**Kick-off: buildable drawing robot kit**

Retailers want a construction set that does something once it is built. We will make a kit from which a child of eight or older builds a small robot that draws with a felt marker on paper lying on a table. It should look like a character, with a head and posable arms. Plan for 50,000 kits a year at a middle price.

**Needs**
- Ready to draw, it fits a shelf space 180 mm long, 140 mm wide and 185 mm high, and weighs at most 650 g.
- It draws straight lines, curves and sharp corners at 50 mm/s or faster. One step of travel is no longer than 0.2 mm.
- It carries a bought marker of up to 10 g: barrel 10 mm across, 130 mm long, with an 8 mm nose that ends in a shoulder 16 mm above the tip. The tip presses with 0.2 to 0.5 N on paper that waves by 1 mm, and lifts 3.5 mm clear between lines.
- A child changes the marker without tools and without taking the robot apart.
- At least eight commands can be given on the robot itself. A radio link is also needed.
- It runs for one hour on a charge and charges from a USB-C plug.

**Fits with**
Our brick system: 8 mm pitch, plates 3.2 mm and bricks 9.6 mm high, studs 4.9 mm, pin holes 4.8 mm, cross axles 4.8 mm, balls 10.2 mm.

**Conditions**
Indoor use, with paper dust. Toy safety to EN 71-1 and EN IEC 62115. The child must not be able to reach the battery without a tool or plug a lead in the wrong way round.

**Our shop**
We mould toy bricks. Only the brick moulds hold 0.01 mm, so other parts must work with ordinary tolerances. The assembly line has screwdrivers and small hand presses, and no plastic welding.

**Design reasoning**

**What the drawing asks for**

I take 585 g, or 5.7 N, as the heavy case. If half of that slides on a plastic skid at a friction of 0.25, the drag is 0.7 N. The marker adds about 0.25 N (0.5 N × 0.5). The wheels must therefore push with about 1 N in all. Sharp corners and 0.2 mm steps decide the layout more than force does.

**Decisions**

1. **The marker stands midway between two driven wheels.** When the wheels turn in opposite directions, the robot turns about the tip and the corner stays sharp. A marker 30 mm ahead of the axle would draw an arc of 30 mm radius at each corner. Real crawler tracks would scrub sideways in every turn, so the track-like skirts are fixed brickwork, about 3 mm above the paper. The wheels are 72 mm apart.

2. **The drive is a finished unit, and the child builds the character around it.** Brick-sized gears of module 1 would need a 40-tooth output gear of 20 mm pitch radius, but the axle stands only 18 mm above the paper. Gears of module 0.4 fit, but they need fixed centres and a case that keeps dust out. The unit's shells carry pin holes and studs on the 8 mm grid.

3. **Steppers with 36:1 gearing.**
   - Each motor has 20 steps a turn. Stages of 10:30, 10:30 and 10:40 give 720 steps per wheel turn.
   - The tyre is moulded at 36 mm and grows to about 36.7 mm on its rim, so one step is 115 / 720 = 0.16 mm. Two stages of 10:30 would give 0.64 mm.
   - The driver holds 0.091 A, so the motor gives 1.2 × 0.091 / 0.123 = 0.88 mN m. At 90 % per stage the wheel gets 0.88 × 36 × 0.73 = 23 mN m.
   - I rate it at 16 mN m, which is 0.9 N at each tyre and 1.8 N in all, against the 1 N needed.
   - Counted steps replace an encoder. The price is that a blocked wheel loses its place unnoticed.

4. **Two acetal skids, one of them clear of the paper.** The cell, back frame and tanks put weight behind the axle, so the rear skid carries it. The front one is 0.8 mm shorter. With two skids of equal height, a small dip in the paper could leave the wheels without load.

5. **A cam lifts the marker and a spring lowers it.**
   - A servo arm fixed to the marker would force the tip to one height. Here an eccentric with 2.7 mm throw lifts a flange on a sliding sleeve, and a coil spring presses the sleeve down.
   - The cam's stroke is 5.4 mm. The tip meets the paper after 3.5 to 3.9 mm, depending on how far the tyres raise the axle, and the rest lets it follow waves.
   - At the paper the spring is compressed by 4.5 to 4.8 mm. At 0.04 to 0.05 N/mm, plus 0.12 N of weight, the tip presses with about 0.3 N.
   - Lifting 0.5 N at a 2.7 mm lever takes 1.4 mN m. The servo is rated at 36 mN m. Raised, the cam stands at dead centre and needs no holding torque.

6. **The marker comes out through the head.** Its top stands 133.5 mm above the paper, so the neck and head are hollow around it. The cap turns on two friction pins and opens by 81 degrees until it stands upright. Each hinge block spreads the cap's moment over nine studs. The headband must first be swung 20 degrees forward.

7. **Nine keys on a chest sloped at 45 degrees.** A child can read and press them from above. One silicone mat carries nine carbon pills, and twelve lamps shine through separate clear pipes, so that light stays in its own window. Four screws between the keys take the finger's push.

8. **Materials follow the joints.** Bricks, beams and shells are ABS. Pins, axles, balls and gears are acetal, which slides and springs. The eye discs are light-diffusing PC and the headband is TPE. Pins are slit into two legs that click in behind the hole. The fists snap over 10.2 mm balls and hold by friction.

**Power and leads**

- The cell holds 3.7 V × 1 Ah = 3.7 Wh. At a mean of 1.9 W that is 1.9 hours on paper, and less in use because the controller stops at 3.55 V.
- Each stepper turns 2 × 0.091² × 30 = 0.5 W into heat. Slots in the floor and the roof let air pass.
- The cell's plug and the eye lights' plug are keyed. The lights' plug is the only one the child connects while building.
- The key ribbon and the lights' lead have loops, so the shells can be parted before they are unplugged.
- The ribbed hoses are decoration and carry nothing.

**How the pieces are made**

- Plastic pieces: injection moulded, which 50,000 kits a year pay for. Draft is 0.6 degrees, and slides form the side holes.
- Tyres and key mat: compression moulded.
- Wheel shafts: cold headed, knurled and zinc plated.
- Pen spring: coiled from stainless wire.
- Both circuit boards: FR4.
- Bought: steppers, servo, cell and its tape, switch, connectors, eye lights, carbon pills, gear pins, screws, the door's insert and screw keeper, hoses and marker.

**Assembly at the factory**

1. Press the door's insert into the lower shell. Screw in the skids and the main board.
2. Screw each motor with its pinion to a gear case. Load the gears and the shaft from the open side, close the cover, then press on the wheel and stretch on the tyre.
3. Set both drives and the servo bracket on their pegs and screw them down.
4. Drop in the sleeve and its spring. Six ribs in the upper shell funnel them into the high guide.
5. Build the key panel into the upper shell, plug in the leads and close the shells with four screws from below.
6. Tape in the cell, plug it in, hook in the door and drive its captive screw.

**Assembly by the child**

1. Bumper and flanks, then neck and head with the light lead inside.
2. Face, arms, marker, cap and headband.
3. Back frame, tanks, hoses, skirts and fists.

For service, the cell comes out through its door. Windows in each wheel let a driver reach the two cover screws that lie behind it.

**Check against the brief**

| Target | Verdict |
|---|---|
| 180 mm long | Met: 160 mm over skirts and tanks, 167 mm with the headband swung level |
| 140 mm wide | Met: 117 mm, about 129 mm with both fists turned outward |
| 185 mm high | Met: 166 mm, 168 mm with the headband fully back; an open cap stands higher, but only while the marker is changed |
| 650 g | Estimated at 520 to 585 g; to be weighed |
| 50 mm/s | Met on straight lines: 192 degrees/s at the wheel gives 115 × 192 / 360 = 61 mm/s. Missed on curves of less than 160 mm radius, where the outer wheel sets the limit. Before release the motors must step faster, with the torque left at that rate measured, and the buyer must name the smallest radius |
| 0.2 mm step | Met: 0.16 mm |
| Sharp corners | Met by the layout, less the play named below |
| Tip force 0.2 to 0.5 N | About 0.3 N by calculation; to be tested |
| Lift 3.5 mm | 3.5 to 3.9 mm on flat paper as drawn, not shown with tolerances. These must be added up, and the sleeve's lip raised if the lift falls short |
| Paper waves of 1 mm | Met: 1.5 mm of stroke is left below the paper |
| Paper dust | The gear trains are closed, but the unit has air slots; to be tested |
| Ordinary tolerances, hand tools | No welding is needed; the unit's studs need brick moulds. Output gears and wheels press on by at most 0.04 mm as drawn, which ordinary tolerances can use up: the knurls must be sized to cover them, and the press fits tested |
| Marker change without tools | Met, after the headband is moved |
| Eight commands, radio | Met: nine keys, radio on the main board |
| One hour's run | Not yet shown: it takes 1.9 of the cell's 3.7 Wh, but the share available above 3.55 V is to be measured, as is the mean current |
| USB-C | Met: port in the back wall, 5 V at 0.25 A |
| Brick system | Met: pitch 8 mm, plates 3.2 mm, bricks 9.6 mm, studs 4.9 mm, pin holes 4.8 mm, axles 4.78 mm, balls 10.2 mm |
| Battery and plugs | Met: screwed door, keyed plugs |
| EN 71-1, EN IEC 62115 | To be tested |
| Middle price | Not costed |
| Marker's fit | Met: 10.2 mm bore, 8.4 mm opening for the 8 mm nose |
| Head and posable arms | Missed for the arms: they are pinned fast, and only the fists move. Each arm needs a shoulder joint |
| Built by a child of eight | To be tried with children |

**Weak spots I accept**

- Play in the guides lets the tip move about 0.35 mm each way when the drag reverses. Play in the gears costs a wheel about 0.3 mm at the tread when it reverses.

**Weak spots I don't accept**

Motor temperature in the closed unit is still to be measured. If it is too high, the air slots must grow or the motor current fall.

Nothing senses the table's edge, so the robot can drive off it and fall on a child. Before release the motor unit needs edge sensors that stop both wheels in time; stopping distance and paper dust have to be tested. The model below doesn't yet have these sensors, the shoulder joints or the faster stepping for curves.

design.py (build123d, millimetres) builds the pieces and their assembly, and ends with product, the parts list, where each made piece names the folder of its shop programs. Its other words: bodies: what moves as one, the first standing still; joins: how the copies of a body hold; joints: a tree, each at 0 in the pose drawn; after: joints that move first; holds_by: the pair that keeps a setting, or hand, or load; stops: copies that meet at the end of a range; couples: gears, screws, belts and cables; followers: pushed along until they touch; rolls: how it runs on the floor; springs: their two ends; cables: drawn only; order: each copy with the way it comes from, and how far; show: about six seconds of the product at work; along: threaded on before the wire is fixed; yearly: how many are made in a year; spec: the ratings, loads, sizes and flows of such a product; turn: leaves its place by turning; drives: what moves each axis; tools: tool points with their payload. Part 1 of 4:

FILE: design.py
"""Brick-built drawing robot: a motor unit with two wheels and a pen lift, dressed in studded bricks and pinned beams."""

import functools
import math
from contextlib import contextmanager

from build123d import *


# The brick system: studs, pin holes, cross axles and balls have the sizes common to all makers
PITCH = 8
PLATE = 3.2
BRICK = 3 * PLATE
PLAY = 0.1  # off each side of a piece
HALF = PITCH / 2 - PLAY
STUD_D, STUD_H = 4.9, 1.7
GRIP = 0.015  # by which a wall, tube or post presses into a stud; studs, pins, axles and balls need brick moulds, which hold 0.01
WALL = HALF - STUD_D / 2 + GRIP
ROOF = 1.1
TUBE_R, TUBE_BORE = PITCH / math.sqrt(2) - STUD_D / 2 + GRIP, 4.6
POST_R = PITCH / 2 - STUD_D / 2 + GRIP
NOTCH_W, NOTCH_H = 5.4, 1.8
HOLE_D, HOLE_Z, HOLE_LAND = 4.8, 5.8, 3
PIN_D, PIN_L = HOLE_D - 0.04, 7.85  # a pin slides into its hole
AXLE_D, AXLE_GRIP, AXLE_PLAY = 4.78, 0.01, 0.02  # an axle is free in a pin hole; a cross hole grips its tips and keys its flanks
SINK_D, SINK_H = 6.2, 0.8
BEAM_W = 7.4
COLLAR_D, COLLAR_H = 6, 0.7
PIN_BORE, PIN_SLIT, PIN_ROOT = 3.1, 1.2, 0.9  # each end is slit down to the collar, into two springy legs
PIN_PINCH, PIN_LIP = 0.04, 0.2  # a leg's ridge stands this far past the hole's wall, and its lip so much further: it clicks in with about 12 N
LIP_DEPTH, LIP_ROOM, LIP_ROOM_W = 2 * HALF - SINK_H, 1.1, 5.6  # where a hole has no far counterbore, the lips spring out into a window
PIVOT_BORE, PIVOT_PINCH = 2.5, 0.12  # the stiffer legs of a friction pin
CROSS_ARM = 1.8
HOSE_END_D = HOLE_D + 0.08
BAR_D = 3.2
BALL_D, BALL_L = 10.2, 8.8
DRAFT = 0.6
LEAN = math.tan(math.radians(DRAFT))
LEAD_IN = 0.3

# Bricks of special shape
CHEESE_LIP, CHEESE_H = 2.1, 6.3
SLOPE_LIP = 1.7
DISC_D = 23.8
EAR_D, EAR_STEP_D, EAR_STEP_H, EAR_H = 31.4, 27.4, 9.4, 16.4
PIPE_D, PIPE_LEG, PIPE_BEND = 7.8, 12, 8
TANK_D, TANK_CORE_D, TANK_GROOVE_W, TANK_GROOVE_H = 22.6, 15, 3.2, 2

# Where the links lie
BASE_HALF, BASE_BOTTOM, BASE_TOP, DECK_Z, TOWER_TOP = 52 - PLAY, 3, 35, 43, 75
TOWER_HALF, TOWER_BACK = 36 - PLAY, 45
FLANK_X = 48
ARM_Y, ARM_Z = -24, 63  # the arm panel's front lower hole
ARM_SPAN, ARM_FRONT_H, ARM_REAR_H = 64, 16, 32
WRIST_Y = ARM_Y - 12 - BALL_L / 2
FACE_Y, EYE_X = -36, 16
EAR_Y = -4
BAND_Y, BAND_X, BAND_TILT, BAND_KNEE = -24, 48.2, 29, 22.5
BAND_RANGE = [-9.3, 142.7]  # back against the temples, and down onto the keys
BAND_D, BAND_RIB, BAND_BEND, BAND_TURN = 5.3, 3, 11, 23
CAP_Y, CAP_X, CAP_PIN_X, HINGE_Z = 32, 32, 24, 8
CAP_BARS, CAP_BEAM_V, CAP_NOSE_V, CAP_LUG, LUG_HALF = (-24, -46), -54, -67, (40, -36, -5.2), 12 - PLAY
HEEL_V, HEEL_T, HINGE_FOOT = 6.8, 4.2, (3, 6)  # the heel, and the cells in the inner and outer row of a hinge block
SHELL_V, SHELL_FOOT, SHELL_OUT = -44, 3.8, 28.4
SHELL_CURVE = [(0, 1), (0.2, 0.99), (0.56, 0.88), (0.85, 0.6), (0.98, 0.3), (1, 0)]  # shares of a section's width and height
SHELL_ROWS = [(-44, 4, 20.1), (-33, 4.2, 19.9), (-22, 8, 19), (-13, 13, 17.4), (-6, 17.5, 15.2), (0, 22, 12), (3.5, 25.5, 7.6)]  # along the cap, inner edge, top
SHELL_PIN, SHELL_AXLES, SHELL_BAR, SHELL_LAMP, SHELL_STUD = (24, 8), ((8, 8), (16, 8)), (16.8, 14.8), (8, 16), (16, -24)
SHELL_SCALLOP = [(-34.5, 3), (-30.5, 6.6), (-21, 6), (-9, 3)]  # along the cap, and up
VISOR_HALF, VISOR_EDGE, VISOR_CROWN, VISOR_SIDE, VISOR_REACH, VISOR_T = 27, 6.6, 9.6, 12, 19, 2.1
PEAK_PEGS = (-PITCH, PITCH)
TEMPLE_ROLL, TEMPLE_WALL, TEMPLE_ARC = 20, 1.5, [(36.6, 1.9), (46, -1.6), (52.8, -12)]
TEMPLE_EDGES = {-1: [(0, 8), (5.5, 21), (12.5, 27), (18, 29.5)], 1: [(0, 9), (3.5, 27), (9.5, 39.5), (16, 43.5)]}  # in from the outer edge, along from the seam
TEMPLE_TUBE, TEMPLE_TUBE_L, TEMPLE_BORE = (51.8, -12.8), 7.8, 5.4
BACK_Y, BACK_TOP, BACK_BOTTOM, LINK_Z = 56, 87, 39, 95
TANK_X, TANK_Y, TANK_HOLDER_Y = 24, 80, 64
HOSE_D, HOSE_CORE_D, HOSE_WALL, HOSE_PITCH, HOSE_X, HOSE_Y = 7, 5.2, 0.5, 3.2, 32, 64
HOSE_RIB = [(0.2, HOSE_CORE_D), (0.28, HOSE_D), (0.72, HOSE_D), (0.8, HOSE_CORE_D)]  # shares of a pitch, diameters
HOSE_PATH = [(HOSE_X, HOSE_Y, 99), (33.4, 64.3, 105.6), (37.8, 64.5, 114), (44.7, 64, 122), (51, 62.5, 127.4), (54.6, 58, 131), (53, 52, 131.3), (47.6, 46, 128.8), (39, 41.4, 126.5), (28, 40, 125.6)]

# The key face, at 45 degrees
KEY_MID_Y, KEY_MID_Z, KEY_FACE_W = -36, 59, 71.4
KEY_FACE_HALF = (TOWER_TOP - KEY_MID_Z) * math.sqrt(2)
KEY_PITCH, KEY_ROW, KEY_D, KEY_RISE, KEY_GAP = 11.8, -3.7, 8.4, 2.2, 0.2
LAMP_ROW, LAMP_PITCH, LAMP_D = 18.8, 4.5, 2.4
BAR_LAMP_ROW, BAR_LAMP_L, BAR_LAMP_W = 15.6, 3.6, 1.7
LIGHT_WEB, LIGHT_GAP = 1.2, 1.2  # the web that joins the light pipes, and their ends above the board
KEY_BOARD_DEPTH, KEY_BOARD_T, KEY_BOARD_W, KEY_BOARD_S = 6.8, 1.6, 49, (-21.5, 21)
PANEL_SCREWS = [(x, s) for x in (-28.5, 28.5) for s in (-13, 11)]
KEY_SCREWS = [(i * KEY_PITCH / 2, KEY_ROW + j * KEY_PITCH / 2) for i in (-1, 1) for j in (-1, 1)]  # between the keys, where they bear the finger's push
KEY_DOWELS = [(-22.2, 17.5), (22.2, 17.5)]
MAT_T, MAT_SIDE, KEY_TRAVEL, PILL_D, PILL_T, AIR_W, AIR_H = 1, 39.6, 0.7, 4, 0.5, 1, 0.3

# Inside the motor unit
SKIN = 1.6
FLOOR_Z = BASE_BOTTOM + SKIN
SCREW_D, PILOT_D, CLEAR_D, BOSS_D = 2, 1.6, 2.3, 4.3
DOWEL_D, DOWEL_HOLE, DOWEL_SLOT = 1.9, 2, 2.6  # a moulded peg; of each pair, one stands in a hole and one in a slot
WHEEL_D, TRACK, TYRE_W, RIM_D, TYRE_STRETCH = 36, 72, 4, 32, 0.025
RIM_FLANGE, RIM_FLANGE_T, WHEEL_WINDOWS, WHEEL_WINDOW_D = 0.7, 1, 6, 5
AXLE_Z = WHEEL_D / 2
MODULE, PINION, IDLER, BULL, SHIFT, BACKLASH = 0.4, 10, 30, 40, 0.3, 0.08  # 10:30, 10:30, 10:40
SECOND_Y = -MODULE * (PINION + BULL) / 2
FIRST_Y = SECOND_Y - MODULE * (PINION + IDLER) / 2
MOTOR_Y = FIRST_Y - MODULE * (PINION + IDLER) / 2
RATIO = (IDLER / PINION) ** 2 * BULL / PINION
CASE_X, CASE_H, CASE_WALL, CASE_HALF, CASE_NOSE, CASE_SHOULDER, CASE_END_R = 19, 10.1, 2, 12.2, -35, -2.5, 10.2
MOTOR_EARS = 20  # between the holes
CASE_SCREWS = [(y, way * MOTOR_EARS / 2) for y in (MOTOR_Y, -5.6) for way in (-1, 1)]
CASE_FEET, CASE_FOOT_T = [(4.3, -4), (14.2, 7.5), (-37.6, 7.5)], 3  # along the case, and out from the motor's face
CASE_DOWELS = [(-37.6, 3.3), (7.7, -4)]
PINION_Z, FIRST_Z, SECOND_Z, BULL_Z, BULL_HUB = 2.3, 2.7, 5.1, 7.1, 0.4  # above the motor's face
GEAR_T, PINION_T, BULL_T, GEAR_PIN_D, GEAR_PIN_L = 1.8, 3, 2.2, 1.5, 10
BULL_GATE_R, GATE_GROOVE_W, GATE_GROOVE_DEPTH = 5, 2, 0.5  # the output gear's gate, and the cover's groove that clears it
SHAFT_D, SHAFT_COLLAR_D, SHAFT_COLLAR_H, SHAFT_L = 3, 5.5, 1, 19.3
GEAR_SEAT_D, JOURNAL_D, WHEEL_SEAT_D, END_PLAY = 4, 3.5, 2.5, 0.1  # each step of the shaft is thinner than the one before
MOTOR_D, MOTOR_L, MOTOR_EAR_T, MOTOR_FLAT, MOTOR_TIP = 15, 10, 0.6, 0.45, 5
SKID_Y, SKID_D, SKID_PEG, SKID_PEG_L, SKID_CLEAR = (-38, 47.4), 5.8, 4, 5, 0.8
PEN_D, PEN_L, PEN_LIFT = 10, 130, 3.5
SLEEVE_R, SLEEVE_BOTTOM, SLEEVE_TOP, SLEEVE_LIP, FLANGE_R, FLANGE_T = 6.9, 18, 72.9, 1.5, 13.5, 1.6
GUIDE_PLAY, LOW_GUIDE_TOP, HIGH_GUIDE_BOTTOM = 0.18, 35.5, 62
FUNNEL_RIBS, FUNNEL_R, FUNNEL_Z = 6, 10.6, 55
JAWS, JAW_L, JAW_T, JAW_SLIT, JAW_PINCH = 6, 8, 1, 1.2, 0.15
SERVO_Y, SERVO_Z, CAM_R, CAM_THROW, CAM_Z, CAM_T = -24.8, 32, 7, 2.7, 11.5, 3.7
FLANGE_Z = SERVO_Z + CAM_THROW + CAM_R
PEN_STROKE = 2 * CAM_THROW
BRACKET_HALF, BRACKET_T, BRACKET_STEP, BRACKET_SCREWS = 8.5, 4, 7, [(-9.4, -12.5), (9.4, -12.5)]
BRACKET_FOOT_Z, BRACKET_FOOT_T, BRACKET_DOWELS = 10.6, 2.4, [(-5.4, -12.5), (5.4, -12.5)]
SPRING_D, SPRING_WIRE, SPRING_COILS, SPRING_FREE = 15.4, 0.6, 9, 27
CELL_L, CELL_W, CELL_T, CELL_Y, TAPE_T, SWELL = 42, 30, 8, 27.4, 0.5, 0.7  # pouch cell 803040
CELL_TOP = FLOOR_Z + SWELL + CELL_T + TAPE_T
PLUG_WELL = (CELL_L / 2 - 1, 33.4, 20, 41)  # beside the cell, open up to its socket
PH_L, PH_W, PH_H, PH_MATED, PH_PITCH, PH_ASIDE, PH_HOLE = 7.9, 4.5, 6, 8, 2, 0.55, 0.75  # JST PH, three ways, top entry
DOOR_X, DOOR_W, DOOR_CORNER, DOOR_SCREW_X, DOOR_PAD_D, DOOR_PAD_H = (-31, 35), 32.6, 8, -27.2, 6.4, 1.4
TONGUE_Y, TONGUE_L, TONGUE_T, DOOR_SWING = (28.4, 38.4), 2.5, 1.4, 8
KEEPER_D, KEEPER_T, INSERT_D, INSERT_L = 4, 0.5, 3, 4
INSERT_Z = FLOOR_Z + DOOR_PAD_H + KEEPER_T + PLAY
VENTS, ROOF_VENTS, VENT_X, VENT_W = (-31, -26, -21), (6, 11, 16), (10, 18), 1.6  # air comes in under each stepper, and leaves through the head
BOARD_Z, BOARD_T, BOARD_Y, BOARD_HALF, BOARD_WING = 17, 1.6, (14, 49.5), (23, 27), (43.5, 20.3, 41.5)
BOARD_SCREWS = [(-36.5, 24), (36.5, 24), (-23.5, 46.2), (23.5, 46.2)]
USB_X, SWITCH_X, SWITCH_Y = -11, 11, 47
SOCKETS = {"left motor": (18.4, 17.6), "right motor": (-18.4, 17.6), "servo": (38.4, 39.2), "keys": (-33.5, 37.6), "lights": (-34.5, 31.4), "cell": (27.5, 35)}
KEY_SOCKET, SOCKET_H = (-20.2, -3), 4.3
SHELL_SCREWS, SPIGOT_H = [(x, y) for x in (-39.2, 39.2) for y in (-46.6, 46.6)], 1
FLANK_PINS_Y, SOCKET_Y = (-16, 16), 18
CHEST_PIN_Y, CHEST_PIN_Z = -32, 47
BASE_COLUMN_Z, BASE_RAIL_Y, DECK_HOLES_Y = (7, 15, 23, 31), (-40, -24, -16, 16, 24, 40), (-48, -40, -24, 24, 40, 48)
RECESS_HALF, RECESS_Z = 43, (11.5, 27)
BUMPER_X, BUMPER_Z, BUMPER_HALF, BUMPER_STUDS = 32, 23, 12, range(-4, 5)

UP_FROM = (Align.CENTER, Align.CENTER, Align.MIN)
X, Y, Z = Vector(1, 0, 0), Vector(0, 1, 0), Vector(0, 0, 1)
KEY_FACE = Plane((0, KEY_MID_Y, KEY_MID_Z), X, Z - Y)
TEMPLE_FRAME = Plane((0, 0, 0), (math.cos(math.radians(TEMPLE_ROLL)), 0, -math.sin(math.radians(TEMPLE_ROLL))), (math.sin(math.radians(TEMPLE_ROLL)), 0, math.cos(math.radians(TEMPLE_ROLL))))


def level(plates):
    """The height of a course, counted in plates from the top of the motor unit."""
    return TOWER_TOP + plates * PLATE


def facing(at, way, across=None):
    """A place whose z points the given way."""
    way = Vector(way)
    return Plane(Vector(at), across or (Y if abs(way.normalized().X) > 0.9 else X), way).location


def cells(count):
    return [(k - (count - 1) / 2) * PITCH for k in range(count)]


# Features that many pieces share


def outline(points, inset=0, plane=Plane.XY):
    with BuildSketch(plane) as sketch:
        Polygon(*points, align=None)
        if inset:
            offset(amount=-inset, kind=Kind.INTERSECTION)
    return sketch.sketch.faces()[0] if sketch.sketch.faces()[0].normal_at().dot(plane.z_dir) > 0 else -sketch.sketch.faces()[0]


def oblong(x0, x1, y0, y1, z=0, radius=0):
    with BuildSketch(Plane.XY.offset(z)) as sketch:
        with Locations(((x0 + x1) / 2, (y0 + y1) / 2)):
            RectangleRounded(x1 - x0, y1 - y0, radius) if radius else Rectangle(x1 - x0, y1 - y0)
    return sketch.sketch


def drawn(sketch, amount, both=False, angle=DRAFT):
    """A level sketch, extruded along z, with draft on every side."""
    face = sketch.faces()[0]
    with BuildPart() as part:
        extrude(face, amount=amount, dir=Z)
        if angle:
            draft([side for side in part.faces() if abs(side.normal_at().Z) < 0.5], Plane(face.center(), X, Z * amount), angle)
        if both:
            mirror(about=Plane.XY.offset(face.center().Z))
    return part.part


def block(x0, x1, y0, y1, z0, z1, radius=0, angle=DRAFT):
    """A block with these sides at z0, which narrows toward z1."""
    return drawn(oblong(x0, x1, y0, y1, z0, radius), z1 - z0, angle=angle)


def turned(profile):
    """A round body about z, from (radius, z) points."""
    with BuildPart() as part:
        with BuildSketch(Plane.XZ):
            Polygon(*profile, align=None)
        revolve(axis=Axis.Z)
    return part.part


def peg(d, z0, z1):
    """A drafted round of diameter d at z0, which narrows toward z1."""
    return turned([(0, z0), (d / 2, z0), (d / 2 - abs(z1 - z0) * LEAN, z1), (0, z1)])


@functools.cache
def stud():
    r = STUD_D / 2
    return turned([(0, -0.1), (r, -0.1), (r, STUD_H - 0.2), (r - 0.2, STUD_H), (0, STUD_H)])


@functools.cache
def pin_hole(half=HALF):
    """Through, and counterbored at both ends; it is drafted but for the land in its middle."""
    r, s, step, land = HOLE_D / 2, SINK_D / 2, half - SINK_H, HOLE_LAND / 2
    side = [(r, land), (r + 2 * LEAN * (step - land), step), (s, step), (s + 0.04, half + 1), (0, half + 1)]
    return turned([(x, -z) for x, z in side[::-1]] + side)


@functools.cache
def blind_hole(depth=LIP_DEPTH + PLAY, out=1):
    """A counterbored pin hole that goes down from z = 0; it is drafted but for the land at its end."""
    r, s, land = HOLE_D / 2, SINK_D / 2, max(depth - HOLE_LAND, SINK_H + 0.2)
    return turned([(0, out), (s, out), (s, -SINK_H), (r + (land - SINK_H) * LEAN, -SINK_H), (r, -land), (r, -depth), (0, -depth)])


@functools.cache
def pilot(depth):
    """For a thread-forming screw, down from z = 0, with a lead-in."""
    r = PILOT_D / 2
    return turned([(0, 0.1), (r + 0.35, 0.1), (r + 0.03, -0.25), (r + 0.03 - depth * LEAN, -depth), (0, -depth)])


def cross(tips=0, flanks=0):
    """The section of a cross axle, or one that is so much larger at the tips and flanks."""
    with BuildSketch() as sketch:
        Rectangle(PITCH, CROSS_ARM + 2 * flanks)
        Rectangle(CROSS_ARM + 2 * flanks, PITCH)
        Circle(AXLE_D / 2 + tips, mode=Mode.INTERSECT)
    return sketch.sketch


@functools.cache
def cross_peg(length):
    """A cross axle end, from 0.5 inside z = 0 up."""
    r = AXLE_D / 2 + 0.01
    with BuildPart() as part:
        extrude(cross(), amount=length)
        extrude(cross(), amount=-0.5)
        add(turned([(0, -1), (r, -1), (r, length - LEAD_IN), (r - LEAD_IN, length), (0, length)]), mode=Mode.INTERSECT)
    return part.part


@functools.cache
def cross_socket(depth):
    """An axle hole that goes down from z = 0; it is drafted but for the land at its end, which grips."""
    land = min(HOLE_LAND - 0.1, depth / 2 - 0.5)
    with BuildPart() as part:
        extrude(Pos(0, 0, -depth) * cross(-AXLE_GRIP, AXLE_PLAY), amount=land)
        add(drawn(Pos(0, 0, land - depth) * cross(-AXLE_GRIP, AXLE_PLAY), depth - land + 0.2, angle=-DRAFT))
    return part.part


@functools.cache
def cross_hole(half):
    """Through, tight in the middle."""
    with BuildPart() as part:
        add([Rot(turn, 0, 0) * Pos(0, 0, half) * cross_socket(half) for turn in (0, 180)])
    return part.part


def lip_room(hole, out, reach, through=False):
    """Behind the pin hole whose mouth is at this place: room for the lips. It opens the given way, along which the mould draws it, or both ways."""
    across = Plane((hole * Pos(0, 0, -LIP_DEPTH - LIP_ROOM / 2)).position, Plane(hole).z_dir, out)
    with BuildPart() as room:
        add(drawn(oblong(-LIP_ROOM / 2, LIP_ROOM / 2, -LIP_ROOM_W / 2, LIP_ROOM_W / 2), reach, both=through, angle=-DRAFT))
        if not through:
            with BuildSketch(Plane.YZ):
                Circle(LIP_ROOM_W / 2)
                split(bisect_by=Plane.XZ)
            extrude(amount=LIP_ROOM / 2, both=True)
    return across * room.part


# Plates, bricks, tiles and slopes


def underside(x0, x1, y0, y1, depth):
    """The room under a field of cells, from the first one's middle to the last one's, with the tubes or posts that grip studs."""
    xs = [x0 + PITCH * (k + 0.5) for k in range(round((x1 - x0) / PITCH))]
    ys = [y0 + PITCH * (k + 0.5) for k in range(round((y1 - y0) / PITCH))]
    side = HALF - WALL
    with BuildPart() as room:
        add(block(x0 - side, x1 + side, y0 - side, y1 + side, 0, depth))
        if xs and ys:
            with Locations(*[(x, y) for x in xs for y in ys]):
                add(peg(2 * (TUBE_R + depth * LEAN), depth, 0), mode=Mode.SUBTRACT)
                add(peg(TUBE_BORE, 0, depth))
        elif xs or ys:
            with Locations(*[(x, y0) for x in xs], *[(x0, y) for y in ys]):
                add(peg(2 * (POST_R + depth * LEAN), depth, 0), mode=Mode.SUBTRACT)
                if depth > PLATE:  # a rib ties each tall post to the walls
                    add(block(-0.6, 0.6, -HALF, HALF, depth, 2.1) if xs else block(-HALF, HALF, -0.6, 0.6, depth, 2.1), mode=Mode.SUBTRACT)
    return room.part


def brick(wide, long, plates, studs=True, holes=()):
    """A plate, tile or brick, long cells along x; holes: pin holes across it."""
    xs, ys, high = cells(long), cells(wide), plates * PLATE
    with BuildPart() as part:
        add(block(xs[0] - HALF, xs[-1] + HALF, ys[0] - HALF, ys[-1] + HALF, 0, high))
        add(underside(xs[0], xs[-1], ys[0], ys[-1], PLATE - ROOF if holes else high - ROOF), mode=Mode.SUBTRACT)
        for x in holes:
            with Locations(facing((x, 0, HOLE_Z), Y)):
                add(pin_hole(), mode=Mode.SUBTRACT)
        if len(holes) < long and holes:  # pockets beside a hole that lies between two studs
            for x in (-5.1, 5.1):
                add(block(x - 1.3, x + 1.3, WALL - HALF, HALF - WALL, PLATE - ROOF - 0.01, high - ROOF), mode=Mode.SUBTRACT)
        if studs:
            with Locations((0, 0, high)), GridLocations(PITCH, PITCH, long, wide):
                add(stud())
    return part.part


def ridge(top, inset=0):
    """All that lies under a line in the xz plane; a point in brackets is the middle of an arc."""
    (x0, z0), (x1, z1) = top[0], top[-1]
    with BuildPart() as part:
        with BuildSketch(Plane.XZ):
            with BuildLine():
                for k in range(1, len(top)):
                    if isinstance(top[k - 1], list):
                        ThreePointArc(top[k - 2], top[k - 1][0], top[k])
                    elif not isinstance(top[k], list):
                        Line(top[k - 1], top[k])
                Polyline((x1, z1), (x1, -9), (x0 - 5, -9), (x0 - 5, z0), (x0, z0))
            make_face()
            if inset:
                offset(amount=-inset, kind=Kind.INTERSECTION)
        extrude(amount=40, both=True)
    return part.part


def slope(wide, long, top, studs=0, raised=0):
    """A brick whose top falls along +x from the cell at the origin; raised: that cell's underside lies one plate up."""
    ys, last, high = cells(wide), (long - 1) * PITCH, top[0][1]
    with BuildPart() as room:
        add(underside(raised * PITCH, last, ys[0], ys[-1], high))
        if raised:
            with Locations((0, 0, PLATE)):
                add(underside(0, 0, ys[0], ys[-1], high))
        add(ridge(top, ROOF - 0.1), mode=Mode.INTERSECT)
    with BuildPart() as part:
        add(block(-HALF, last + HALF, ys[0] - HALF, ys[-1] + HALF, 0, high + 1))
        add(ridge(top), mode=Mode.INTERSECT)
        if raised:
            add(block(-PITCH, PITCH / 2 + PLAY, -PITCH, PITCH, -0.01, PLATE), mode=Mode.SUBTRACT)
        add(room.part, mode=Mode.SUBTRACT)
        if studs:
            with Locations(*[(0, y, high) for y in ys]):
                add(stud())
    return part.part


def overhang(wide, plates):
    """An inverted slope: it stands on the cells at x = 0 and leans out over the next ones, where it is cored from above."""
    ys, high, tip = cells(wide), plates * PLATE, PITCH + HALF
    rise = (high - SLOPE_LIP) / PITCH
    thick = 1.2 * math.hypot(1, 1 / rise)
    floor = rise * (thick + 1)
    with BuildPart() as pocket:
        add(block(HALF - 0.25, tip - WALL, ys[0] - HALF + WALL, ys[-1] + HALF - WALL, high, floor))
        extrude(outline([(0, 0), (HALF - thick, 0), (HALF - thick + 2 * high / rise, 2 * high), (0, 2 * high)], plane=Plane.XZ), amount=20, both=True, mode=Mode.INTERSECT)
    with BuildPart() as part:
        add(block(-HALF, tip, ys[0] - HALF, ys[-1] + HALF, high, 0))
        extrude(outline([(HALF, 0), (HALF, -1), (tip + 1, -1), (tip + 1, high - SLOPE_LIP), (tip, high - SLOPE_LIP)], plane=Plane.XZ), amount=20, both=True, mode=Mode.SUBTRACT)
        add(underside(0, 0, ys[0], ys[-1], high - ROOF), mode=Mode.SUBTRACT)
        add(pocket.part, mode=Mode.SUBTRACT)
        with Locations(*[(0, y, high) for y in ys]):
            add(stud())
    return part.part


def shaped_plate(points, rooms, studs=(), notches=()):
    """A plate or tile of any outline; rooms: fields of cells that grip; notches: cells whose studs it only clears."""
    with BuildPart() as part:
        add(drawn(outline(points, PLAY), PLATE))
        for room in rooms:
            add(underside(*room, PLATE - ROOF), mode=Mode.SUBTRACT)
        for x, y in notches:
            with Locations((x, y, 0)):
                Box(NOTCH_W, NOTCH_W + 0.4, 2 * NOTCH_H, mode=Mode.SUBTRACT)
        for x, y in studs:
            with Locations((x, y, PLATE)):
                add(stud())
    return part.part


def wedge_tile(hand):
    points = [(-4, -4), (20, -4), (20, 4), (-4, 12)]
    return shaped_plate([(hand * x, y) for x, y in points], [(*sorted((0, hand * 2 * PITCH)), 0, 0)], notches=[(0, PITCH + 0.2), (hand * PITCH, PITCH + 0.2)])


def make_plate_1x1():
    return brick(1, 1, 1)


def make_plate_1x2():
    return brick(1, 2, 1)


def make_plate_1x3():
    return brick(1, 3, 1)


def make_plate_1x4():
    return brick(1, 4, 1)


def make_plate_1x5():
    return brick(1, 5, 1)


def make_plate_2x2():
    return brick(2, 2, 1)


def make_plate_2x3():
    return brick(2, 3, 1)


def make_plate_2x6():
    return brick(2, 6, 1)


def make_tile_1x1():
    return brick(1, 1, 1, studs=False)


def make_tile_1x3():
    return brick(1, 3, 1, studs=False)


def make_tile_2x3():
    return brick(2, 3, 1, studs=False)


def make_brick_1x1():
    return brick(1, 1, 3)


def make_brick_1x2():
    return brick(1, 2, 3)


def make_brick_1x3():
    return brick(1, 3, 3)


def make_brick_1x4():
    return brick(1, 4, 3)


def make_holed_brick_1x1():
    return brick(1, 1, 3, holes=cells(1))


def make_holed_brick_1x2():
    return brick(1, 2, 3, holes=cells(2))


def make_holed_brick_1x3():
    return brick(1, 3, 3, holes=cells(3))


def make_axle_brick_1x1():
    """It holds the goggles."""
    with BuildPart() as part:
        add(block(-HALF, HALF, -HALF, HALF, 0, BRICK))
        add(underside(0, 0, 0, 0, PLATE - ROOF), mode=Mode.SUBTRACT)
        with Locations(facing((0, 0, HOLE_Z), Y)):
            add(cross_hole(HALF), mode=Mode.SUBTRACT)
        with Locations((0, 0, BRICK)):
            add(stud())
    return part.part


def make_ear_brick_1x2():
    return brick(1, 2, 3, holes=cells(1))


def make_left_wedge_tile():
    return wedge_tile(-1)


def make_right_wedge_tile():
    return wedge_tile(1)


def make_corner_tile():
    return shaped_plate([(-4, -4), (12, -4), (12, 4), (4, 4), (4, 12), (-4, 12)], [(0, PITCH, 0, 0), (0, 0, PITCH, PITCH)])


def make_cut_corner_tile():
    return shaped_plate([(4, -4), (12, -4), (12, 4), (4, 4), (4, 12), (-4, 12), (-4, 4)], [(PITCH, PITCH, 0, 0), (0, 0, PITCH, PITCH)])


def make_cut_corner_plate():
    return shaped_plate([(-4, -4), (12, -4), (12, 4), (4, 12), (-4, 12)], [(0, PITCH, 0, 0), (0, 0, PITCH, PITCH)], studs=[(0, 0), (PITCH, 0), (0, PITCH)], notches=[(PITCH + 0.2, PITCH + 0.2)])


def make_round_plate_1x2():
    with BuildPart() as part:
        with BuildSketch() as plan:
            SlotCenterToCenter(PITCH, 2 * HALF)
        add(drawn(plan.sketch, PLATE))
        with GridLocations(PITCH, PITCH, 2, 1):
            Cylinder(STUD_D / 2 - GRIP, PLATE - ROOF, align=UP_FROM, mode=Mode.SUBTRACT)
            with Locations((0, 0, PLATE)):
                add(stud())
    return part.part


def make_two_sided_plate():
    with BuildPart() as part:
        add(block(-PITCH + PLAY, PITCH - PLAY, -PITCH + PLAY, PITCH - PLAY, 0, PLATE))
        for face in (Pos(0, 0, PLATE), Rot(180, 0, 0)):
            with Locations(face), GridLocations(PITCH, PITCH, 2, 2):
                add(stud())
        with Locations((0, 0, PLATE + STUD_H)), GridLocations(PITCH, PITCH, 2, 2):  # hollow studs
            add(peg(2.8, 0, -PLATE - 2 * STUD_H), mode=Mode.SUBTRACT)
    return part.part


def make_round_corner_brick():
    r = 2 * PITCH - PLAY
    with BuildSketch() as plan:
        with Locations((-PITCH / 2, -PITCH / 2)):
            Circle(r)
        with Locations((-HALF, -HALF)):
            Rectangle(r, r, align=Align.MIN, mode=Mode.INTERSECT)
    with BuildPart() as room:
        with Locations((-PITCH / 2, -PITCH / 2)):
            add(peg(2 * (r - WALL), 0, BRICK - ROOF))
        add(underside(0, PITCH, 0, PITCH, BRICK - ROOF), mode=Mode.INTERSECT)
    with BuildPart() as part:
        add(drawn(plan.sketch, BRICK))
        add(room.part, mode=Mode.SUBTRACT)
        for x, y, turn in ((PITCH, 0, 0), (0, PITCH, 90)):  # windows, where the round wall would meet a stud
            with Locations(Location((x, y, 0), turn)), Locations((2.5, 0, 0)):
                Box(5, STUD_D - 2 * GRIP, 2 * NOTCH_H, mode=Mode.SUBTRACT)
        with Locations(Location((PITCH, PITCH, 0), 45)):
            Box(PITCH, NOTCH_W, 2 * NOTCH_H, mode=Mode.SUBTRACT)
        with Locations((0, 0, BRICK), (PITCH, 0, BRICK), (0, PITCH, BRICK)):
            add(stud())
    return part.part


def make_low_slope_1x1():
    return slope(1, 1, [(-4, CHEESE_H), (4, CHEESE_LIP)])


def make_low_slope_1x2():
    return slope(2, 1, [(-4, CHEESE_H), (4, CHEESE_LIP)])


def make_shoulder_slope():
    return slope(1, 2, [(-4, BRICK), (4, BRICK), (12, SLOPE_LIP)], studs=1)


def make_nape_slope():
    return slope(1, 2.75, [(-4, 8 * PLATE), (3.4, 8 * PLATE), (18, SLOPE_LIP)], studs=1)


def make_brow_curve():
    return slope(1, 3, [(-4, BRICK), [(9.5, 7.1)], (20, SLOPE_LIP)], raised=1)


def make_corner_curve():
    high = 4 * PLATE
    return slope(4, 1, [(-4, high), [(-4 + PITCH * math.sqrt(0.5), high - PITCH + PITCH * math.sqrt(0.5))], (4, high - PITCH)])


def make_cheek_slope():
    return overhang(1, 9)


def make_temple_slope():
    return overhang(2, 3)


def hinge_block(hand):
    """An eye over the cell at the origin, on a long foot of nine cells that takes the cap's moment; the cap's heel stops on the back of the foot's outer row."""
    inner, outer = (PITCH * (rows - 1) for rows in HINGE_FOOT)
    foot = [(-4, 4), (-4, -inner - 4), (4, -inner - 4), (4, -outer - 12), (12, -outer - 12), (12, -4), (4, -4), (4, 4)]
    r, root, top = BEAM_W / 2, PLATE - 0.1, HINGE_Z + BEAM_W
    with BuildPart() as eye:
        with BuildSketch(Plane.YZ):
            Polygon((-r - 0.06, root), (r + 0.06, root), (r, HINGE_Z), (-r, HINGE_Z), align=None)
            with Locations((0, HINGE_Z)):
                Circle(r)
        extrude(amount=PITCH, both=True)
        add(block(0.05 - HALF, HALF - 0.05, -PITCH, PITCH, root, top), mode=Mode.INTERSECT)
    with BuildPart() as gusset:
        extrude(outline([(-3, root), (-3, HINGE_Z + 1), (-inner, PLATE + 0.4), (-inner, root)], plane=Plane.YZ), amount=1, both=True)
        add(block(-0.65, 0.65, -2 * inner, 0, root, top), mode=Mode.INTERSECT)
    with BuildPart() as part:
        add([shaped_plate([(hand * x, y) for x, y in foot], [(0, 0, -inner, 0), (hand * PITCH, hand * PITCH, -outer - PITCH, -PITCH)]), eye.part])
        with Locations((-2.6, 0), (2.6, 0)):
            add(gusset.part)
        with Locations(facing((0, 0, HINGE_Z), X)):
            add(pin_hole(), mode=Mode.SUBTRACT)
        add(underside(0, 0, 0, 0, HINGE_Z - SINK_D / 2 - ROOF), mode=Mode.SUBTRACT)
    return part.part


def make_left_hinge_block():
    return hinge_block(1)


def make_right_hinge_block():
    return hinge_block(-1)


# Round pieces

DISC_CELLS = [(PITCH, 0), (0, PITCH), (-PITCH, 0), (0, -PITCH)]


def round_tile(bore):
    with BuildPart() as part:
        add(peg(DISC_D, 0, PLATE))
        chamfer(part.edges().sort_by(Axis.Z)[-1], 0.25)
        add(peg(2 * (PITCH + STUD_D / 2 - GRIP), 0, PLATE - ROOF), mode=Mode.SUBTRACT)
        with GridLocations(PITCH, PITCH, 2, 2):
            add(peg(2 * (TUBE_R + PLATE * LEAN), PLATE - 0.1, 0))
            add(peg(bore, 0, PLATE - ROOF), mode=Mode.SUBTRACT)
        with PolarLocations(DISC_D / 2, 4, 45):  # clear of the corner studs
            Box(5, NOTCH_W, 2 * NOTCH_H, mode=Mode.SUBTRACT)
    return part.part


def make_round_tile():
    return round_tile(TUBE_BORE)


def make_eye_disc():
    """In a light-diffusing yellow, which looks solid until the lamp behind it is lit; that plastic needs thicker tubes."""
    return round_tile(TUBE_BORE - 0.4)


def make_ear_drum():
    big, step, small, low, w = EAR_D / 2, EAR_STEP_D / 2, DISC_D / 2, 2 * HALF, 1.4
    with BuildPart() as part:
        add(turned([(big, 0), (big - 0.1, low - 0.5), (big - 0.6, low), (step, low), (step - 0.02, EAR_STEP_H - 0.4), (step - 0.4, EAR_STEP_H), (small, EAR_STEP_H), (small - 0.1, EAR_H), (0, EAR_H),
                    (0, EAR_H - w), (small - 0.1 - w, EAR_H - w), (small - w, EAR_STEP_H - w), (step - w - 0.02, EAR_STEP_H - w), (step - w, low - w), (big - 0.1 - w, low - w), (big - w, 0)]))
        add(peg(SINK_D + 2.8, EAR_H - 0.1, 0))
        with Locations(Rot(180, 0, 0)):
            add(blind_hole(), mode=Mode.SUBTRACT)
        add(peg(SINK_D, EAR_H, LIP_DEPTH), mode=Mode.SUBTRACT)  # the pin's lips catch in this bore, under the ear's cap
        with Locations(*[(x, y, EAR_H) for x, y in DISC_CELLS]):
            add(stud())
    return part.part


def make_lamp_stud():
    with BuildPart() as part:
        add(peg(2 * HALF, 0, PLATE))
        fillet(part.edges().sort_by(Axis.Z)[-1], 0.4)
        with Locations((0, 0, PLATE)):
            add(stud())
            Cylinder(BAR_D / 2 - 0.15, STUD_H, align=UP_FROM, mode=Mode.SUBTRACT)
        Cylinder(STUD_D / 2 - GRIP, PLATE - ROOF, align=UP_FROM, mode=Mode.SUBTRACT)
    return part.part


def make_tank_disc():
    with BuildPart() as part:
        with BuildSketch() as plan:
            RegularPolygon(TANK_D / 2, 8, major_radius=False)
            with PolarLocations(TANK_D / 2 + 1.6, 8, 0):
                Circle(2, mode=Mode.SUBTRACT)
        add(drawn(plan.sketch, HALF, both=True))
        add(cross_hole(HALF), mode=Mode.SUBTRACT)
        for k, place in enumerate(PolarLocations(7.6, 8, 22.5).local_locations):  # two axle holes, and pockets between them
            add([place * tool for tool in ([peg(4.4, way * HALF, way * 0.7) for way in (1, -1)] if k % 4 else [cross_hole(HALF)])], mode=Mode.SUBTRACT)
    return part.part


def tank_ring(web):
    r, hub = TANK_CORE_D / 2, BEAM_W / 2
    with BuildPart() as part:
        add(turned([(0, -HALF), (r - 0.1, -HALF), (r, 0), (r - 0.1, HALF), (0, HALF)]))
        fillet([e for e in part.edges().filter_by(GeomType.CIRCLE) if abs(e.center().Z) > 1], 1)
        for way in (1, -1):
            add(turned([(hub, way * HALF), (r - 1.6, way * HALF), (r - 1.7, way * web / 2), (hub + 0.1, way * web / 2)]), mode=Mode.SUBTRACT)
        add(cross_hole(HALF), mode=Mode.SUBTRACT)
    return part.part


def make_tank_ring():
    return tank_ring(1.4)


def make_grooved_ring():
    r, mouth = TANK_CORE_D / 2, TANK_GROOVE_W / 2
    with BuildPart() as part:
        add(tank_ring(5.2))
        add(turned([(r + 0.1, mouth), (r - TANK_GROOVE_H, mouth / 2), (r - TANK_GROOVE_H, -mouth / 2), (r + 0.1, -mouth)]), mode=Mode.SUBTRACT)
    return part.part


# Pins, axles and connectors


def pin_bore(z0, z1, d=PIN_BORE):
    """Narrowest half way, where the two core pins meet."""
    mid, r = (z0 + z1) / 2, d / 2 + 0.1
    return turned([(0, z0), (r, z0), (r - (mid - z0) * LEAN, mid), (r, z1), (0, z1)])


def pin_end(reach, pinch):
    """From the collar at z = 0 up, reach holes long. Each of its two legs has a ridge that rubs in the last hole, and a lip that clicks in behind it."""
    r, tip, ridge = PIN_D / 2, (reach - 1) * PITCH + PIN_L, HOLE_D / 2 + pinch
    shift = ridge + PIN_LIP - r + 0.02
    crown = [(r - 0.1, 2.7), (ridge, 1.85), (ridge, 0.73), (ridge + PIN_LIP, 0.58), (ridge + PIN_LIP, 0.45), (r - 0.12, 0)]  # how far out, and how far from the tip
    with BuildPart() as part:
        add(turned([(0, 0), (r, 0), (r, tip - LEAD_IN), (r - 0.15, tip), (0, tip)]))
        with Locations((0, shift), (0, -shift)):
            add(turned([(0, tip - crown[0][1]), *[(out - shift, tip - back) for out, back in crown], (0, tip)]))
        with Locations((0, 0, tip - PIN_L + PIN_ROOT)):
            Box(PITCH, PIN_SLIT, PITCH, align=UP_FROM, mode=Mode.SUBTRACT)
    return part.part


def pin(above, bore=PIN_BORE, pinch=PIN_PINCH):
    """A hollow spring pin along z, with its collar at z = 0: one hole long below it, and one or two above."""
    with BuildPart() as part:
        Cylinder(COLLAR_D / 2, 2 * COLLAR_H)
        add([pin_end(above, pinch), Rot(180, 0, 0) * pin_end(1, pinch)])
        add(pin_bore(-PIN_L, (above - 1) * PITCH + PIN_L, bore), mode=Mode.SUBTRACT)
    return part.part


def half_pin():
    """A pin's lower end, and a collar that lies sunk in the counterbore."""
    with BuildPart() as part:
        with Locations((0, 0, -COLLAR_H - 0.1)):
            Cylinder(COLLAR_D / 2, COLLAR_H, align=UP_FROM)
        add(Rot(180, 0, 0) * pin_end(1, PIN_PINCH))
    return part.part


def make_pin():
    return pin(1)


def make_friction_pin():
    """For pivots: its legs are thicker, and press harder."""
    return pin(1, PIVOT_BORE, PIVOT_PINCH)


def make_long_pin():
    return pin(2)


def make_stud_pin():
    with BuildPart() as part:
        add([half_pin(), stud()])
        add(pin_bore(-PIN_L, STUD_H), mode=Mode.SUBTRACT)
    return part.part


def make_axle_pin():
    """A pin below the collar, a cross axle above it."""
    with BuildPart() as part:
        add(half_pin())
        add(turned([(0, -0.2), (AXLE_D / 2 + 0.1, -0.2), (AXLE_D / 2 + 0.1, 0.05), (0, 0.05)]))
        add(cross_peg(PITCH - 0.2))
        add(peg(PIN_BORE + 0.2, -PIN_L, -COLLAR_H - 0.2), mode=Mode.SUBTRACT)
    return part.part


def axle(length):
    with BuildPart() as part:
        with Locations(Rot(0, 0, 0), Rot(180, 0, 0)):
            add(cross_peg(length * PITCH / 2 - 0.2))
    return part.part


def make_axle_2():
    return axle(2)


def make_axle_3():
    return axle(3)


def make_axle_6():
    return axle(6)


def make_bar():
    with BuildPart() as part:
        Cylinder(BAR_D / 2, PITCH + 3)
        chamfer(part.edges().filter_by(GeomType.CIRCLE), 0.2)
    return part.part


def make_ball():
    with BuildPart() as part:
        Sphere(BALL_D / 2)
        Box(BALL_D + 1, BALL_D + 1, BALL_L, mode=Mode.INTERSECT)
        add(cross_hole(BALL_L / 2), mode=Mode.SUBTRACT)
    return part.part


def barrel(d, half):
    r = d / 2 - half * LEAN
    return turned([(0, -half), (r - 0.2, -half), (r, 0.2 - half), (d / 2, 0), (r, half - 0.2), (r - 0.2, half), (0, half)])


def make_short_sleeve():
    with BuildPart() as part:
        add(barrel(PIPE_D - 0.2, HALF))
        add(cross_hole(HALF), mode=Mode.SUBTRACT)
    return part.part


def make_long_sleeve():
    with BuildPart() as part:
        add(barrel(PIPE_D, PITCH - PLAY))
        add(cross_hole(PITCH - PLAY), mode=Mode.SUBTRACT)
    return part.part

def make_goggle_tee():
    with BuildPart() as part:
        add(barrel(PIPE_D - 0.4, HALF))
        with BuildSketch(mode=Mode.PRIVATE) as plan:
            RegularPolygon(PIPE_D / 2, 8, major_radius=False, rotation=22.5)
        add(drawn(plan.sketch, 2.8, both=True))
        with Locations(facing((0, HALF, 0), Y)):
            add(cross_peg(2 * HALF))
        add(cross_hole(HALF), mode=Mode.SUBTRACT)
    return part.part


ELBOW_ENDS = [facing((PLAY - PIPE_LEG, 0, 0), -X), facing((0, PLAY - PIPE_LEG, 0), -Y)]


def make_elbow():
    """Its legs run from the corner at the origin along -x and -y, each with an axle hole; the bend is cored from -z."""
    with BuildPart() as part:
        with BuildSketch(Plane.YZ.offset(-PIPE_BEND)):
            Circle(PIPE_D / 2)
        revolve(axis=Axis((-PIPE_BEND, -PIPE_BEND, 0), -Z), revolution_arc=90)
        with Locations(*ELBOW_ENDS):
            Cylinder(PIPE_D / 2, PIPE_LEG - PIPE_BEND - PLAY, align=(Align.CENTER, Align.CENTER, Align.MAX))
            add(cross_socket(2 * HALF), mode=Mode.SUBTRACT)
        with Locations((-2, -2)):
            add(peg(2.2, -PIPE_D / 2 - 0.5, 2), mode=Mode.SUBTRACT)
    return part.part


PIVOT_MOUTH = facing((TOWER_HALF + 2 * PLAY - BAND_X, 0, 0), -X)


def make_band_pivot():
    """A sleeve along z with an axle hole for the knee, and an arm along -x for the pin."""
    with BuildPart() as part:
        add(barrel(BEAM_W + 0.3, HALF))
        with BuildSketch(Plane(PIVOT_MOUTH)):
            Circle(BEAM_W / 2)
        extrude(amount=PIVOT_MOUTH.position.X)
        add([PIVOT_MOUTH * blind_hole(), lip_room(PIVOT_MOUTH, -Z, HALF), cross_hole(HALF)], mode=Mode.SUBTRACT)
    return part.part


KNEE_ARM, KNEE_SECTION = 12 - PLAY, [(3.4, 0), (3.4, 1.7), (1.5, 3.65), (0, 3.7)]
KNEE_WAY = (-Y).rotate(Axis.Z, -BAND_KNEE)


def make_band_knee():
    """A hub along z, an arm along +y for the band, and a bent arm with an axle end."""
    with BuildPart() as part:
        add(barrel(BEAM_W + 0.3, HALF))
        for way in (Y, KNEE_WAY):
            with BuildSketch(Plane((0, 0, 0), Z, way)):  # eight-sided, with a ridge along the parting
                Polygon(*[(i * x, j * y) for i, j, order in ((1, 1, 1), (-1, 1, -1), (-1, -1, 1), (1, -1, -1)) for x, y in KNEE_SECTION[::order][:-1]], align=None)
            extrude(amount=KNEE_ARM)
        with Locations(facing(KNEE_WAY * KNEE_ARM, KNEE_WAY, Z)):
            add(cross_peg(2 * HALF - 0.2))
        with Locations(facing((0, KNEE_ARM, 0), Y)):
            add(peg(BAR_D - 0.05, 0, -8.2), mode=Mode.SUBTRACT)
            Cone(BAR_D / 2 - 0.1, 2.2, 1, mode=Mode.SUBTRACT)
        for way in (1, -1):  # coring of the bent arm, from behind and, shallow, from the front
            with Locations(Location(KNEE_WAY * 7.4, -BAND_KNEE)):
                add(block(-1.6, 1.6, -3.2, 3.2, -HALF, 1.6) if way < 0 else block(-0.6, 0.6, -2.6, 2.6, HALF, 3), mode=Mode.SUBTRACT)
        add(pin_hole(), mode=Mode.SUBTRACT)
    return part.part


BAND_WAY = Y.rotate(Axis.Z, BAND_KNEE)
BAND_MOUTH = Vector(BAND_X, 2 * PITCH, 0) + BAND_WAY * KNEE_ARM


def make_headband():
    """A soft fluted arch in the xy plane, about the line that it turns on."""
    start, arch = BAND_MOUTH + BAND_WAY * 2, 180 - 2 * (BAND_KNEE + BAND_TURN)
    with BuildPart() as part:
        with BuildLine():
            bend = JernArc(start, BAND_WAY, BAND_BEND, BAND_TURN)
            across = JernArc(bend @ 1, bend % 1, (bend @ 1).X / math.sin(math.radians(arch / 2)), arch)
            JernArc(across @ 1, across % 1, BAND_BEND, BAND_TURN)
        with BuildSketch(Plane(start, Z, BAND_WAY)):
            Rectangle(BAND_D + 1, BAND_RIB)
            Rectangle(BAND_RIB, BAND_D + 1)
            Circle(BAND_D / 2, mode=Mode.INTERSECT)
        sweep(is_frenet=True)
        with Locations(*[facing((s * start.X, start.Y, 0), (-s * BAND_WAY.X, -BAND_WAY.Y, 0), Z) for s in (1, -1)]):
            Cylinder(BAR_D / 2, 9.5, align=UP_FROM)
        shares = [share for k in (0.01, 0.045, 0.08) for share in (k, 1 - k)]  # pockets that soften the ends
        with Locations(*[Plane(across @ share + Z * side * BAND_D / 2, across % share, Z).location for share in shares for side in (1, -1)]):
            Box(1.6, 2, 2.2, mode=Mode.SUBTRACT)
    return part.part


def make_cross_block():
    """A pin hole along z at the origin, and an axle hole along y one pitch beside it."""
    with BuildPart() as part:
        add(barrel(BEAM_W + 0.2, HALF))
        add(drawn(oblong(3, PITCH + HALF, PLAY - HALF, HALF - PLAY, radius=1.2), BEAM_W / 2, both=True))
        add(drawn(oblong(0, 4.5, -3, 3), 3, both=True))
        with Locations(facing((PITCH, 0, 0), Y)):
            add(cross_hole(HALF), mode=Mode.SUBTRACT)
        add(pin_hole(), mode=Mode.SUBTRACT)
    return part.part


# Beams and panels


def beam(paths, holes):
    """A flat beam along straight runs in the xy plane, with pin holes along z."""
    with BuildPart() as part:
        with BuildSketch() as plan:
            for path in paths:
                for a, b in zip(path, path[1:]):
                    SlotCenterPoint(((a[0] + b[0]) / 2, (a[1] + b[1]) / 2), b, BEAM_W)
        add(drawn(plan.sketch, HALF, both=True))
        with Locations(*holes):
            add(pin_hole(), mode=Mode.SUBTRACT)
    return part.part


def straight_beam(count):
    holes = [(x, 0) for x in cells(count)]
    return beam([[holes[0], holes[-1]]], holes)


def make_beam_7():
    return straight_beam(7)


def make_peak_beam():
    """Seven holes long; two of them are axle holes, for the peak."""
    holes = [(x, 0) for x in cells(7)]
    with BuildPart() as part:
        add(beam([[holes[0], holes[-1]]], [hole for hole in holes if hole[0] not in PEAK_PEGS]))
        with Locations(*[(x, 0) for x in PEAK_PEGS]):
            add(cross_hole(HALF), mode=Mode.SUBTRACT)
    return part.part


def make_beam_9():
    return straight_beam(9)


def make_beam_13():
    return straight_beam(13)


BENT_HOLES = [(0, -16), (0, -8), (0, 0), *[(16 + k * PITCH, 16) for k in range(7)]]
TEE_HOLES = [*[(0, k * PITCH) for k in range(4)], *[(k * PITCH, ARM_REAR_H) for k in (-2, -1, 0, 1)]]
FRAME_PATH = [(FLANK_X, BACK_TOP), (FLANK_X, 47), (32, 47), (32, BACK_BOTTOM)]
FRAME_HOLES = [*[(x, BACK_BOTTOM) for x in cells(9)], *[(x, BACK_TOP) for x in (-40, -24, -8, 0, 8, 24, 40)], *[(s * FLANK_X, z) for s in (-1, 1) for z in range(47, BACK_TOP, PITCH)], *[(s * x, 47) for s in (-1, 1) for x in (32, 40)]]
FRAME_HUBS, FRAME_SOCKETS = [(s * FLANK_X, z) for s in (-1, 1) for z in (55, BACK_TOP)], [s * x for s in (-1, 1) for x in (16, HOSE_X, FLANK_X)]
FRAME_MOUTHS = [facing((x, BACK_TOP + HALF, 0), Y) for x in FRAME_SOCKETS]
LINK_HOLES = [(FLANK_X, BACK_Y), (40, 60), (HOSE_X, HOSE_Y), (HOSE_X, BACK_Y)]
CORNER_HOLES = [(-2 * PITCH, 0), (-PITCH, 0), (0, 0), (0, PITCH)]


def make_bent_beam():
    with BuildPart() as part:
        add(beam([[BENT_HOLES[0], (0, 0), (16, 16), BENT_HOLES[-1]]], BENT_HOLES))
        for way in (1, -1):  # the long slot in the slanted run
            for d, z0, z1 in ((HOLE_D + 0.08, HALF, 0), (SINK_D, HALF, HALF - SINK_H)):
                with BuildSketch(Plane.XY.offset(way * z0)) as slot:
                    with Locations((8, 8)):
                        SlotCenterToCenter(7, d, rotation=45)
                add(drawn(slot.sketch, way * (z1 - z0)), mode=Mode.SUBTRACT)
    return part.part


def make_tee_beam():
    return beam([[(0, 0), (0, ARM_REAR_H)], [TEE_HOLES[4], TEE_HOLES[-1]]], TEE_HOLES)


def make_corner_beam():
    """It holds the top of a tank."""
    return beam([[CORNER_HOLES[0], *CORNER_HOLES[2:]]], CORNER_HOLES)


def make_hose_link():
    """It lies on the back frame's corner, and holds a hose."""
    return beam([[LINK_HOLES[0], *LINK_HOLES[2:]]], LINK_HOLES)


def make_back_frame():
    """Its y is the height above the floor; +z faces the robot."""
    with BuildPart() as part:
        add(beam([[*FRAME_PATH, *[(-x, z) for x, z in FRAME_PATH[::-1]], FRAME_PATH[0]]], FRAME_HOLES))
        with Locations(*[facing((x, BACK_TOP + 0.1, 0), Y) for x in (-FLANK_X, FLANK_X)]):
            Cylinder(HALF - 0.05, BEAM_W + 0.1)
        with Locations(*[(x, z, -HALF) for x, z in FRAME_HUBS]):
            add(peg(BEAM_W - 0.4, SINK_H + 0.1, -2.4))
            add(peg(SINK_D - 1, -2.4, -0.2), mode=Mode.SUBTRACT)
        with Locations(*[(x, z, 0) for x, z in FRAME_HUBS if z < BACK_TOP]):
            add(peg(HOLE_D + 0.2, -HALF - 1, -2), mode=Mode.SUBTRACT)
        add([tool for mouth in FRAME_MOUTHS for tool in (mouth * blind_hole(), lip_room(mouth, Z, PITCH, through=True))], mode=Mode.SUBTRACT)
    return part.part


ARM_HOLES = [(0, 0), (0, ARM_FRONT_H), *[(ARM_SPAN, k * ARM_REAR_H / 2) for k in range(3)]]
ARM_POCKETS = {1: [(5.2, 11, 2.6), (12.4, 34, 2.6), (35.4, 58.8, 2.6)], -1: [(4.3, 8.1, 1.5), (9.4, 22, 2.6), (23.4, 38, 2.6), (39.4, 54.6, 2.6), (55.9, 59.7, 1.5)]}
ARM_END_HOLES = [*[(-1, k * PITCH) for k in range(3)], *[(1, k * PITCH) for k in range(5)]]
ARM_GROOVES = [(7.5, 55, 8.8), (31, 56, 22.3)]


def arm_end(way):
    return ARM_SPAN + 12 - PLAY if way > 0 else PLAY - 12


def make_arm_panel():
    """The front lower hole is at the origin; x runs back, y up, and both faces are alike."""
    front, rear, r = ARM_FRONT_H + HALF, ARM_REAR_H + HALF, BEAM_W / 2
    with BuildSketch(Plane.XY.offset(HALF)) as channels:  # between the eyes, and the steps round the lower ones
        for x, high, way in ((0, ARM_FRONT_H, 1), (ARM_SPAN, ARM_REAR_H, -1)):
            with Locations((x + way * 0.3, high / 2)):
                Rectangle(4.6, high)
            with Locations((x + way * 4, -1.5)):
                Rectangle(7.6, 7)
        with Locations(*ARM_HOLES):
            Circle(r + 0.3, mode=Mode.SUBTRACT)
    with BuildPart() as relief:
        extrude(channels.sketch, amount=-1.2)
        add([block(x0, x1, y - 0.9, y + 0.9, HALF, HALF - 0.3, radius=0.8) for x0, x1, y in ARM_GROOVES])
        mirror(about=Plane.XY)
    with BuildPart() as part:
        add(drawn(outline([(-4.5, -HALF), (ARM_SPAN + 4.5, -HALF), (ARM_SPAN + 4.5, rear), (ARM_SPAN - 4, rear), (3, front), (-4.5, front)]), HALF, both=True))
        for way, high in ((-1, ARM_FRONT_H), (1, ARM_REAR_H)):  # the end posts
            with BuildSketch(Plane.YZ.offset(arm_end(way))):
                with Locations((high / 2, 0)):
                    SlotCenterToCenter(high, 2 * HALF - 0.1)
            extrude(amount=-way * 7.6)
        add(relief.part, mode=Mode.SUBTRACT)
        add([Pos(x, y) * pin_hole() for x, y in ARM_HOLES] + arm_pockets(1) + arm_pockets(-1), mode=Mode.SUBTRACT)
        add([tool for way in (1, -1) for mouth in arm_mouths(way) for tool in (mouth * blind_hole(), lip_room(mouth, Z, HALF + PLAY, through=True))] + arm_dimples(1) + arm_dimples(-1), mode=Mode.SUBTRACT)
    return part.part


def arm_mouths(way):
    return [facing((arm_end(way), y, 0), X * way) for side, y in ARM_END_HOLES if side == way]


def arm_dimples(way):
    """In an end post's face, on both sides of the waist between two holes."""
    corners = [(-1.5, 3), (0, 1.1), (1.5, 3)]
    return [extrude(outline([(PITCH / 2 + u, side * v) for u, v in corners], plane=Plane(mouth).offset(PLAY)), amount=-SINK_H - PLAY) for mouth in arm_mouths(way)[:-1] for side in (1, -1)]


def arm_pockets(way):
    """Open at the top or the bottom edge, with a web between them."""
    y0, y1 = (ARM_REAR_H + 5, 11.4) if way > 0 else (-HALF - 1, 10)
    return [block(a, b, -half, half, -y0, -y1).moved(Rot(90, 0, 0)) for a, b, half in ARM_POCKETS[way]]


BUMPER_HOLES = [(x, y) for x in (-BUMPER_X, BUMPER_X) for y in (-PITCH, PITCH)]


def make_bumper():
    """Its back lies on z = 0; y is up."""
    w, h, t, bar, r = TOWER_HALF, BUMPER_HALF, 2 * HALF, 26.4, BEAM_W / 2 + 0.2
    with BuildPart() as part:
        with BuildSketch() as plan:
            add(oblong(-w, w, -PITCH, h))
            add(oblong(-BUMPER_X, BUMPER_X, PLAY - h, 0))
            with Locations((-BUMPER_X, -PITCH), (BUMPER_X, -PITCH)):
                Circle(HALF)
        add(drawn(plan.sketch, t))
        add(block(-28.1, 28.1, -h - 1, -4, t, t - 2.8), mode=Mode.SUBTRACT)
        add(block(-bar, bar, PLAY - h + 0.1, -3, t - 2.9, t - 0.9, radius=2.4))  # the lower bar lies a little back
        for side in (1, -1):
            with BuildSketch(Plane.XY.offset(t)):
                with Locations((side * (BUMPER_X - 0.5), PITCH + 1)):
                    Rectangle(13, 8)
                with Locations((side * BUMPER_X, PITCH)):
                    Circle(r, mode=Mode.SUBTRACT)
            extrude(amount=-0.8, mode=Mode.SUBTRACT)
            add(block(*sorted((side * 28.2, side * (w - WALL))), -3.6, 3.6, 0, t - SKIN), mode=Mode.SUBTRACT)
        for x0, x1 in ((-26.8, -9.4), (-8.2, 8.2), (9.4, 26.8)):
            add(block(x0, x1, -2.6, h - SKIN, 0, t - 2), mode=Mode.SUBTRACT)
            add(block(x0, x1, SKIN - h, -3.9, 0, t - 4.2), mode=Mode.SUBTRACT)
        with Locations(*[(x, y, HALF) for x, y in BUMPER_HOLES]):
            add(pin_hole(), mode=Mode.SUBTRACT)
        with Locations(*[facing((k * PITCH, h, HALF), Y) for k in BUMPER_STUDS]):
            add(stud())
    return part.part


FIST_GAP, FIST_HALF, FIST_BACK, FIST_BRIDGE, FIST_PALM, FIST_EYE, FIST_TIP = 3.2, 5.3, 1.2, -0.4, -12.5, -16.4, -21.3
KNUCKLE = 0.5
FIST_MOUTH = BALL_D / 2 + 0.15


def fist_gap(way):
    """Half of the room between the two cheeks, open above or below."""
    return Plane((0, 0, 0), X, Y * way) * block(FIST_PALM - 0.1, FIST_BRIDGE + 0.1, -FIST_GAP - 0.1, FIST_GAP + 0.1, 9.5, 0)
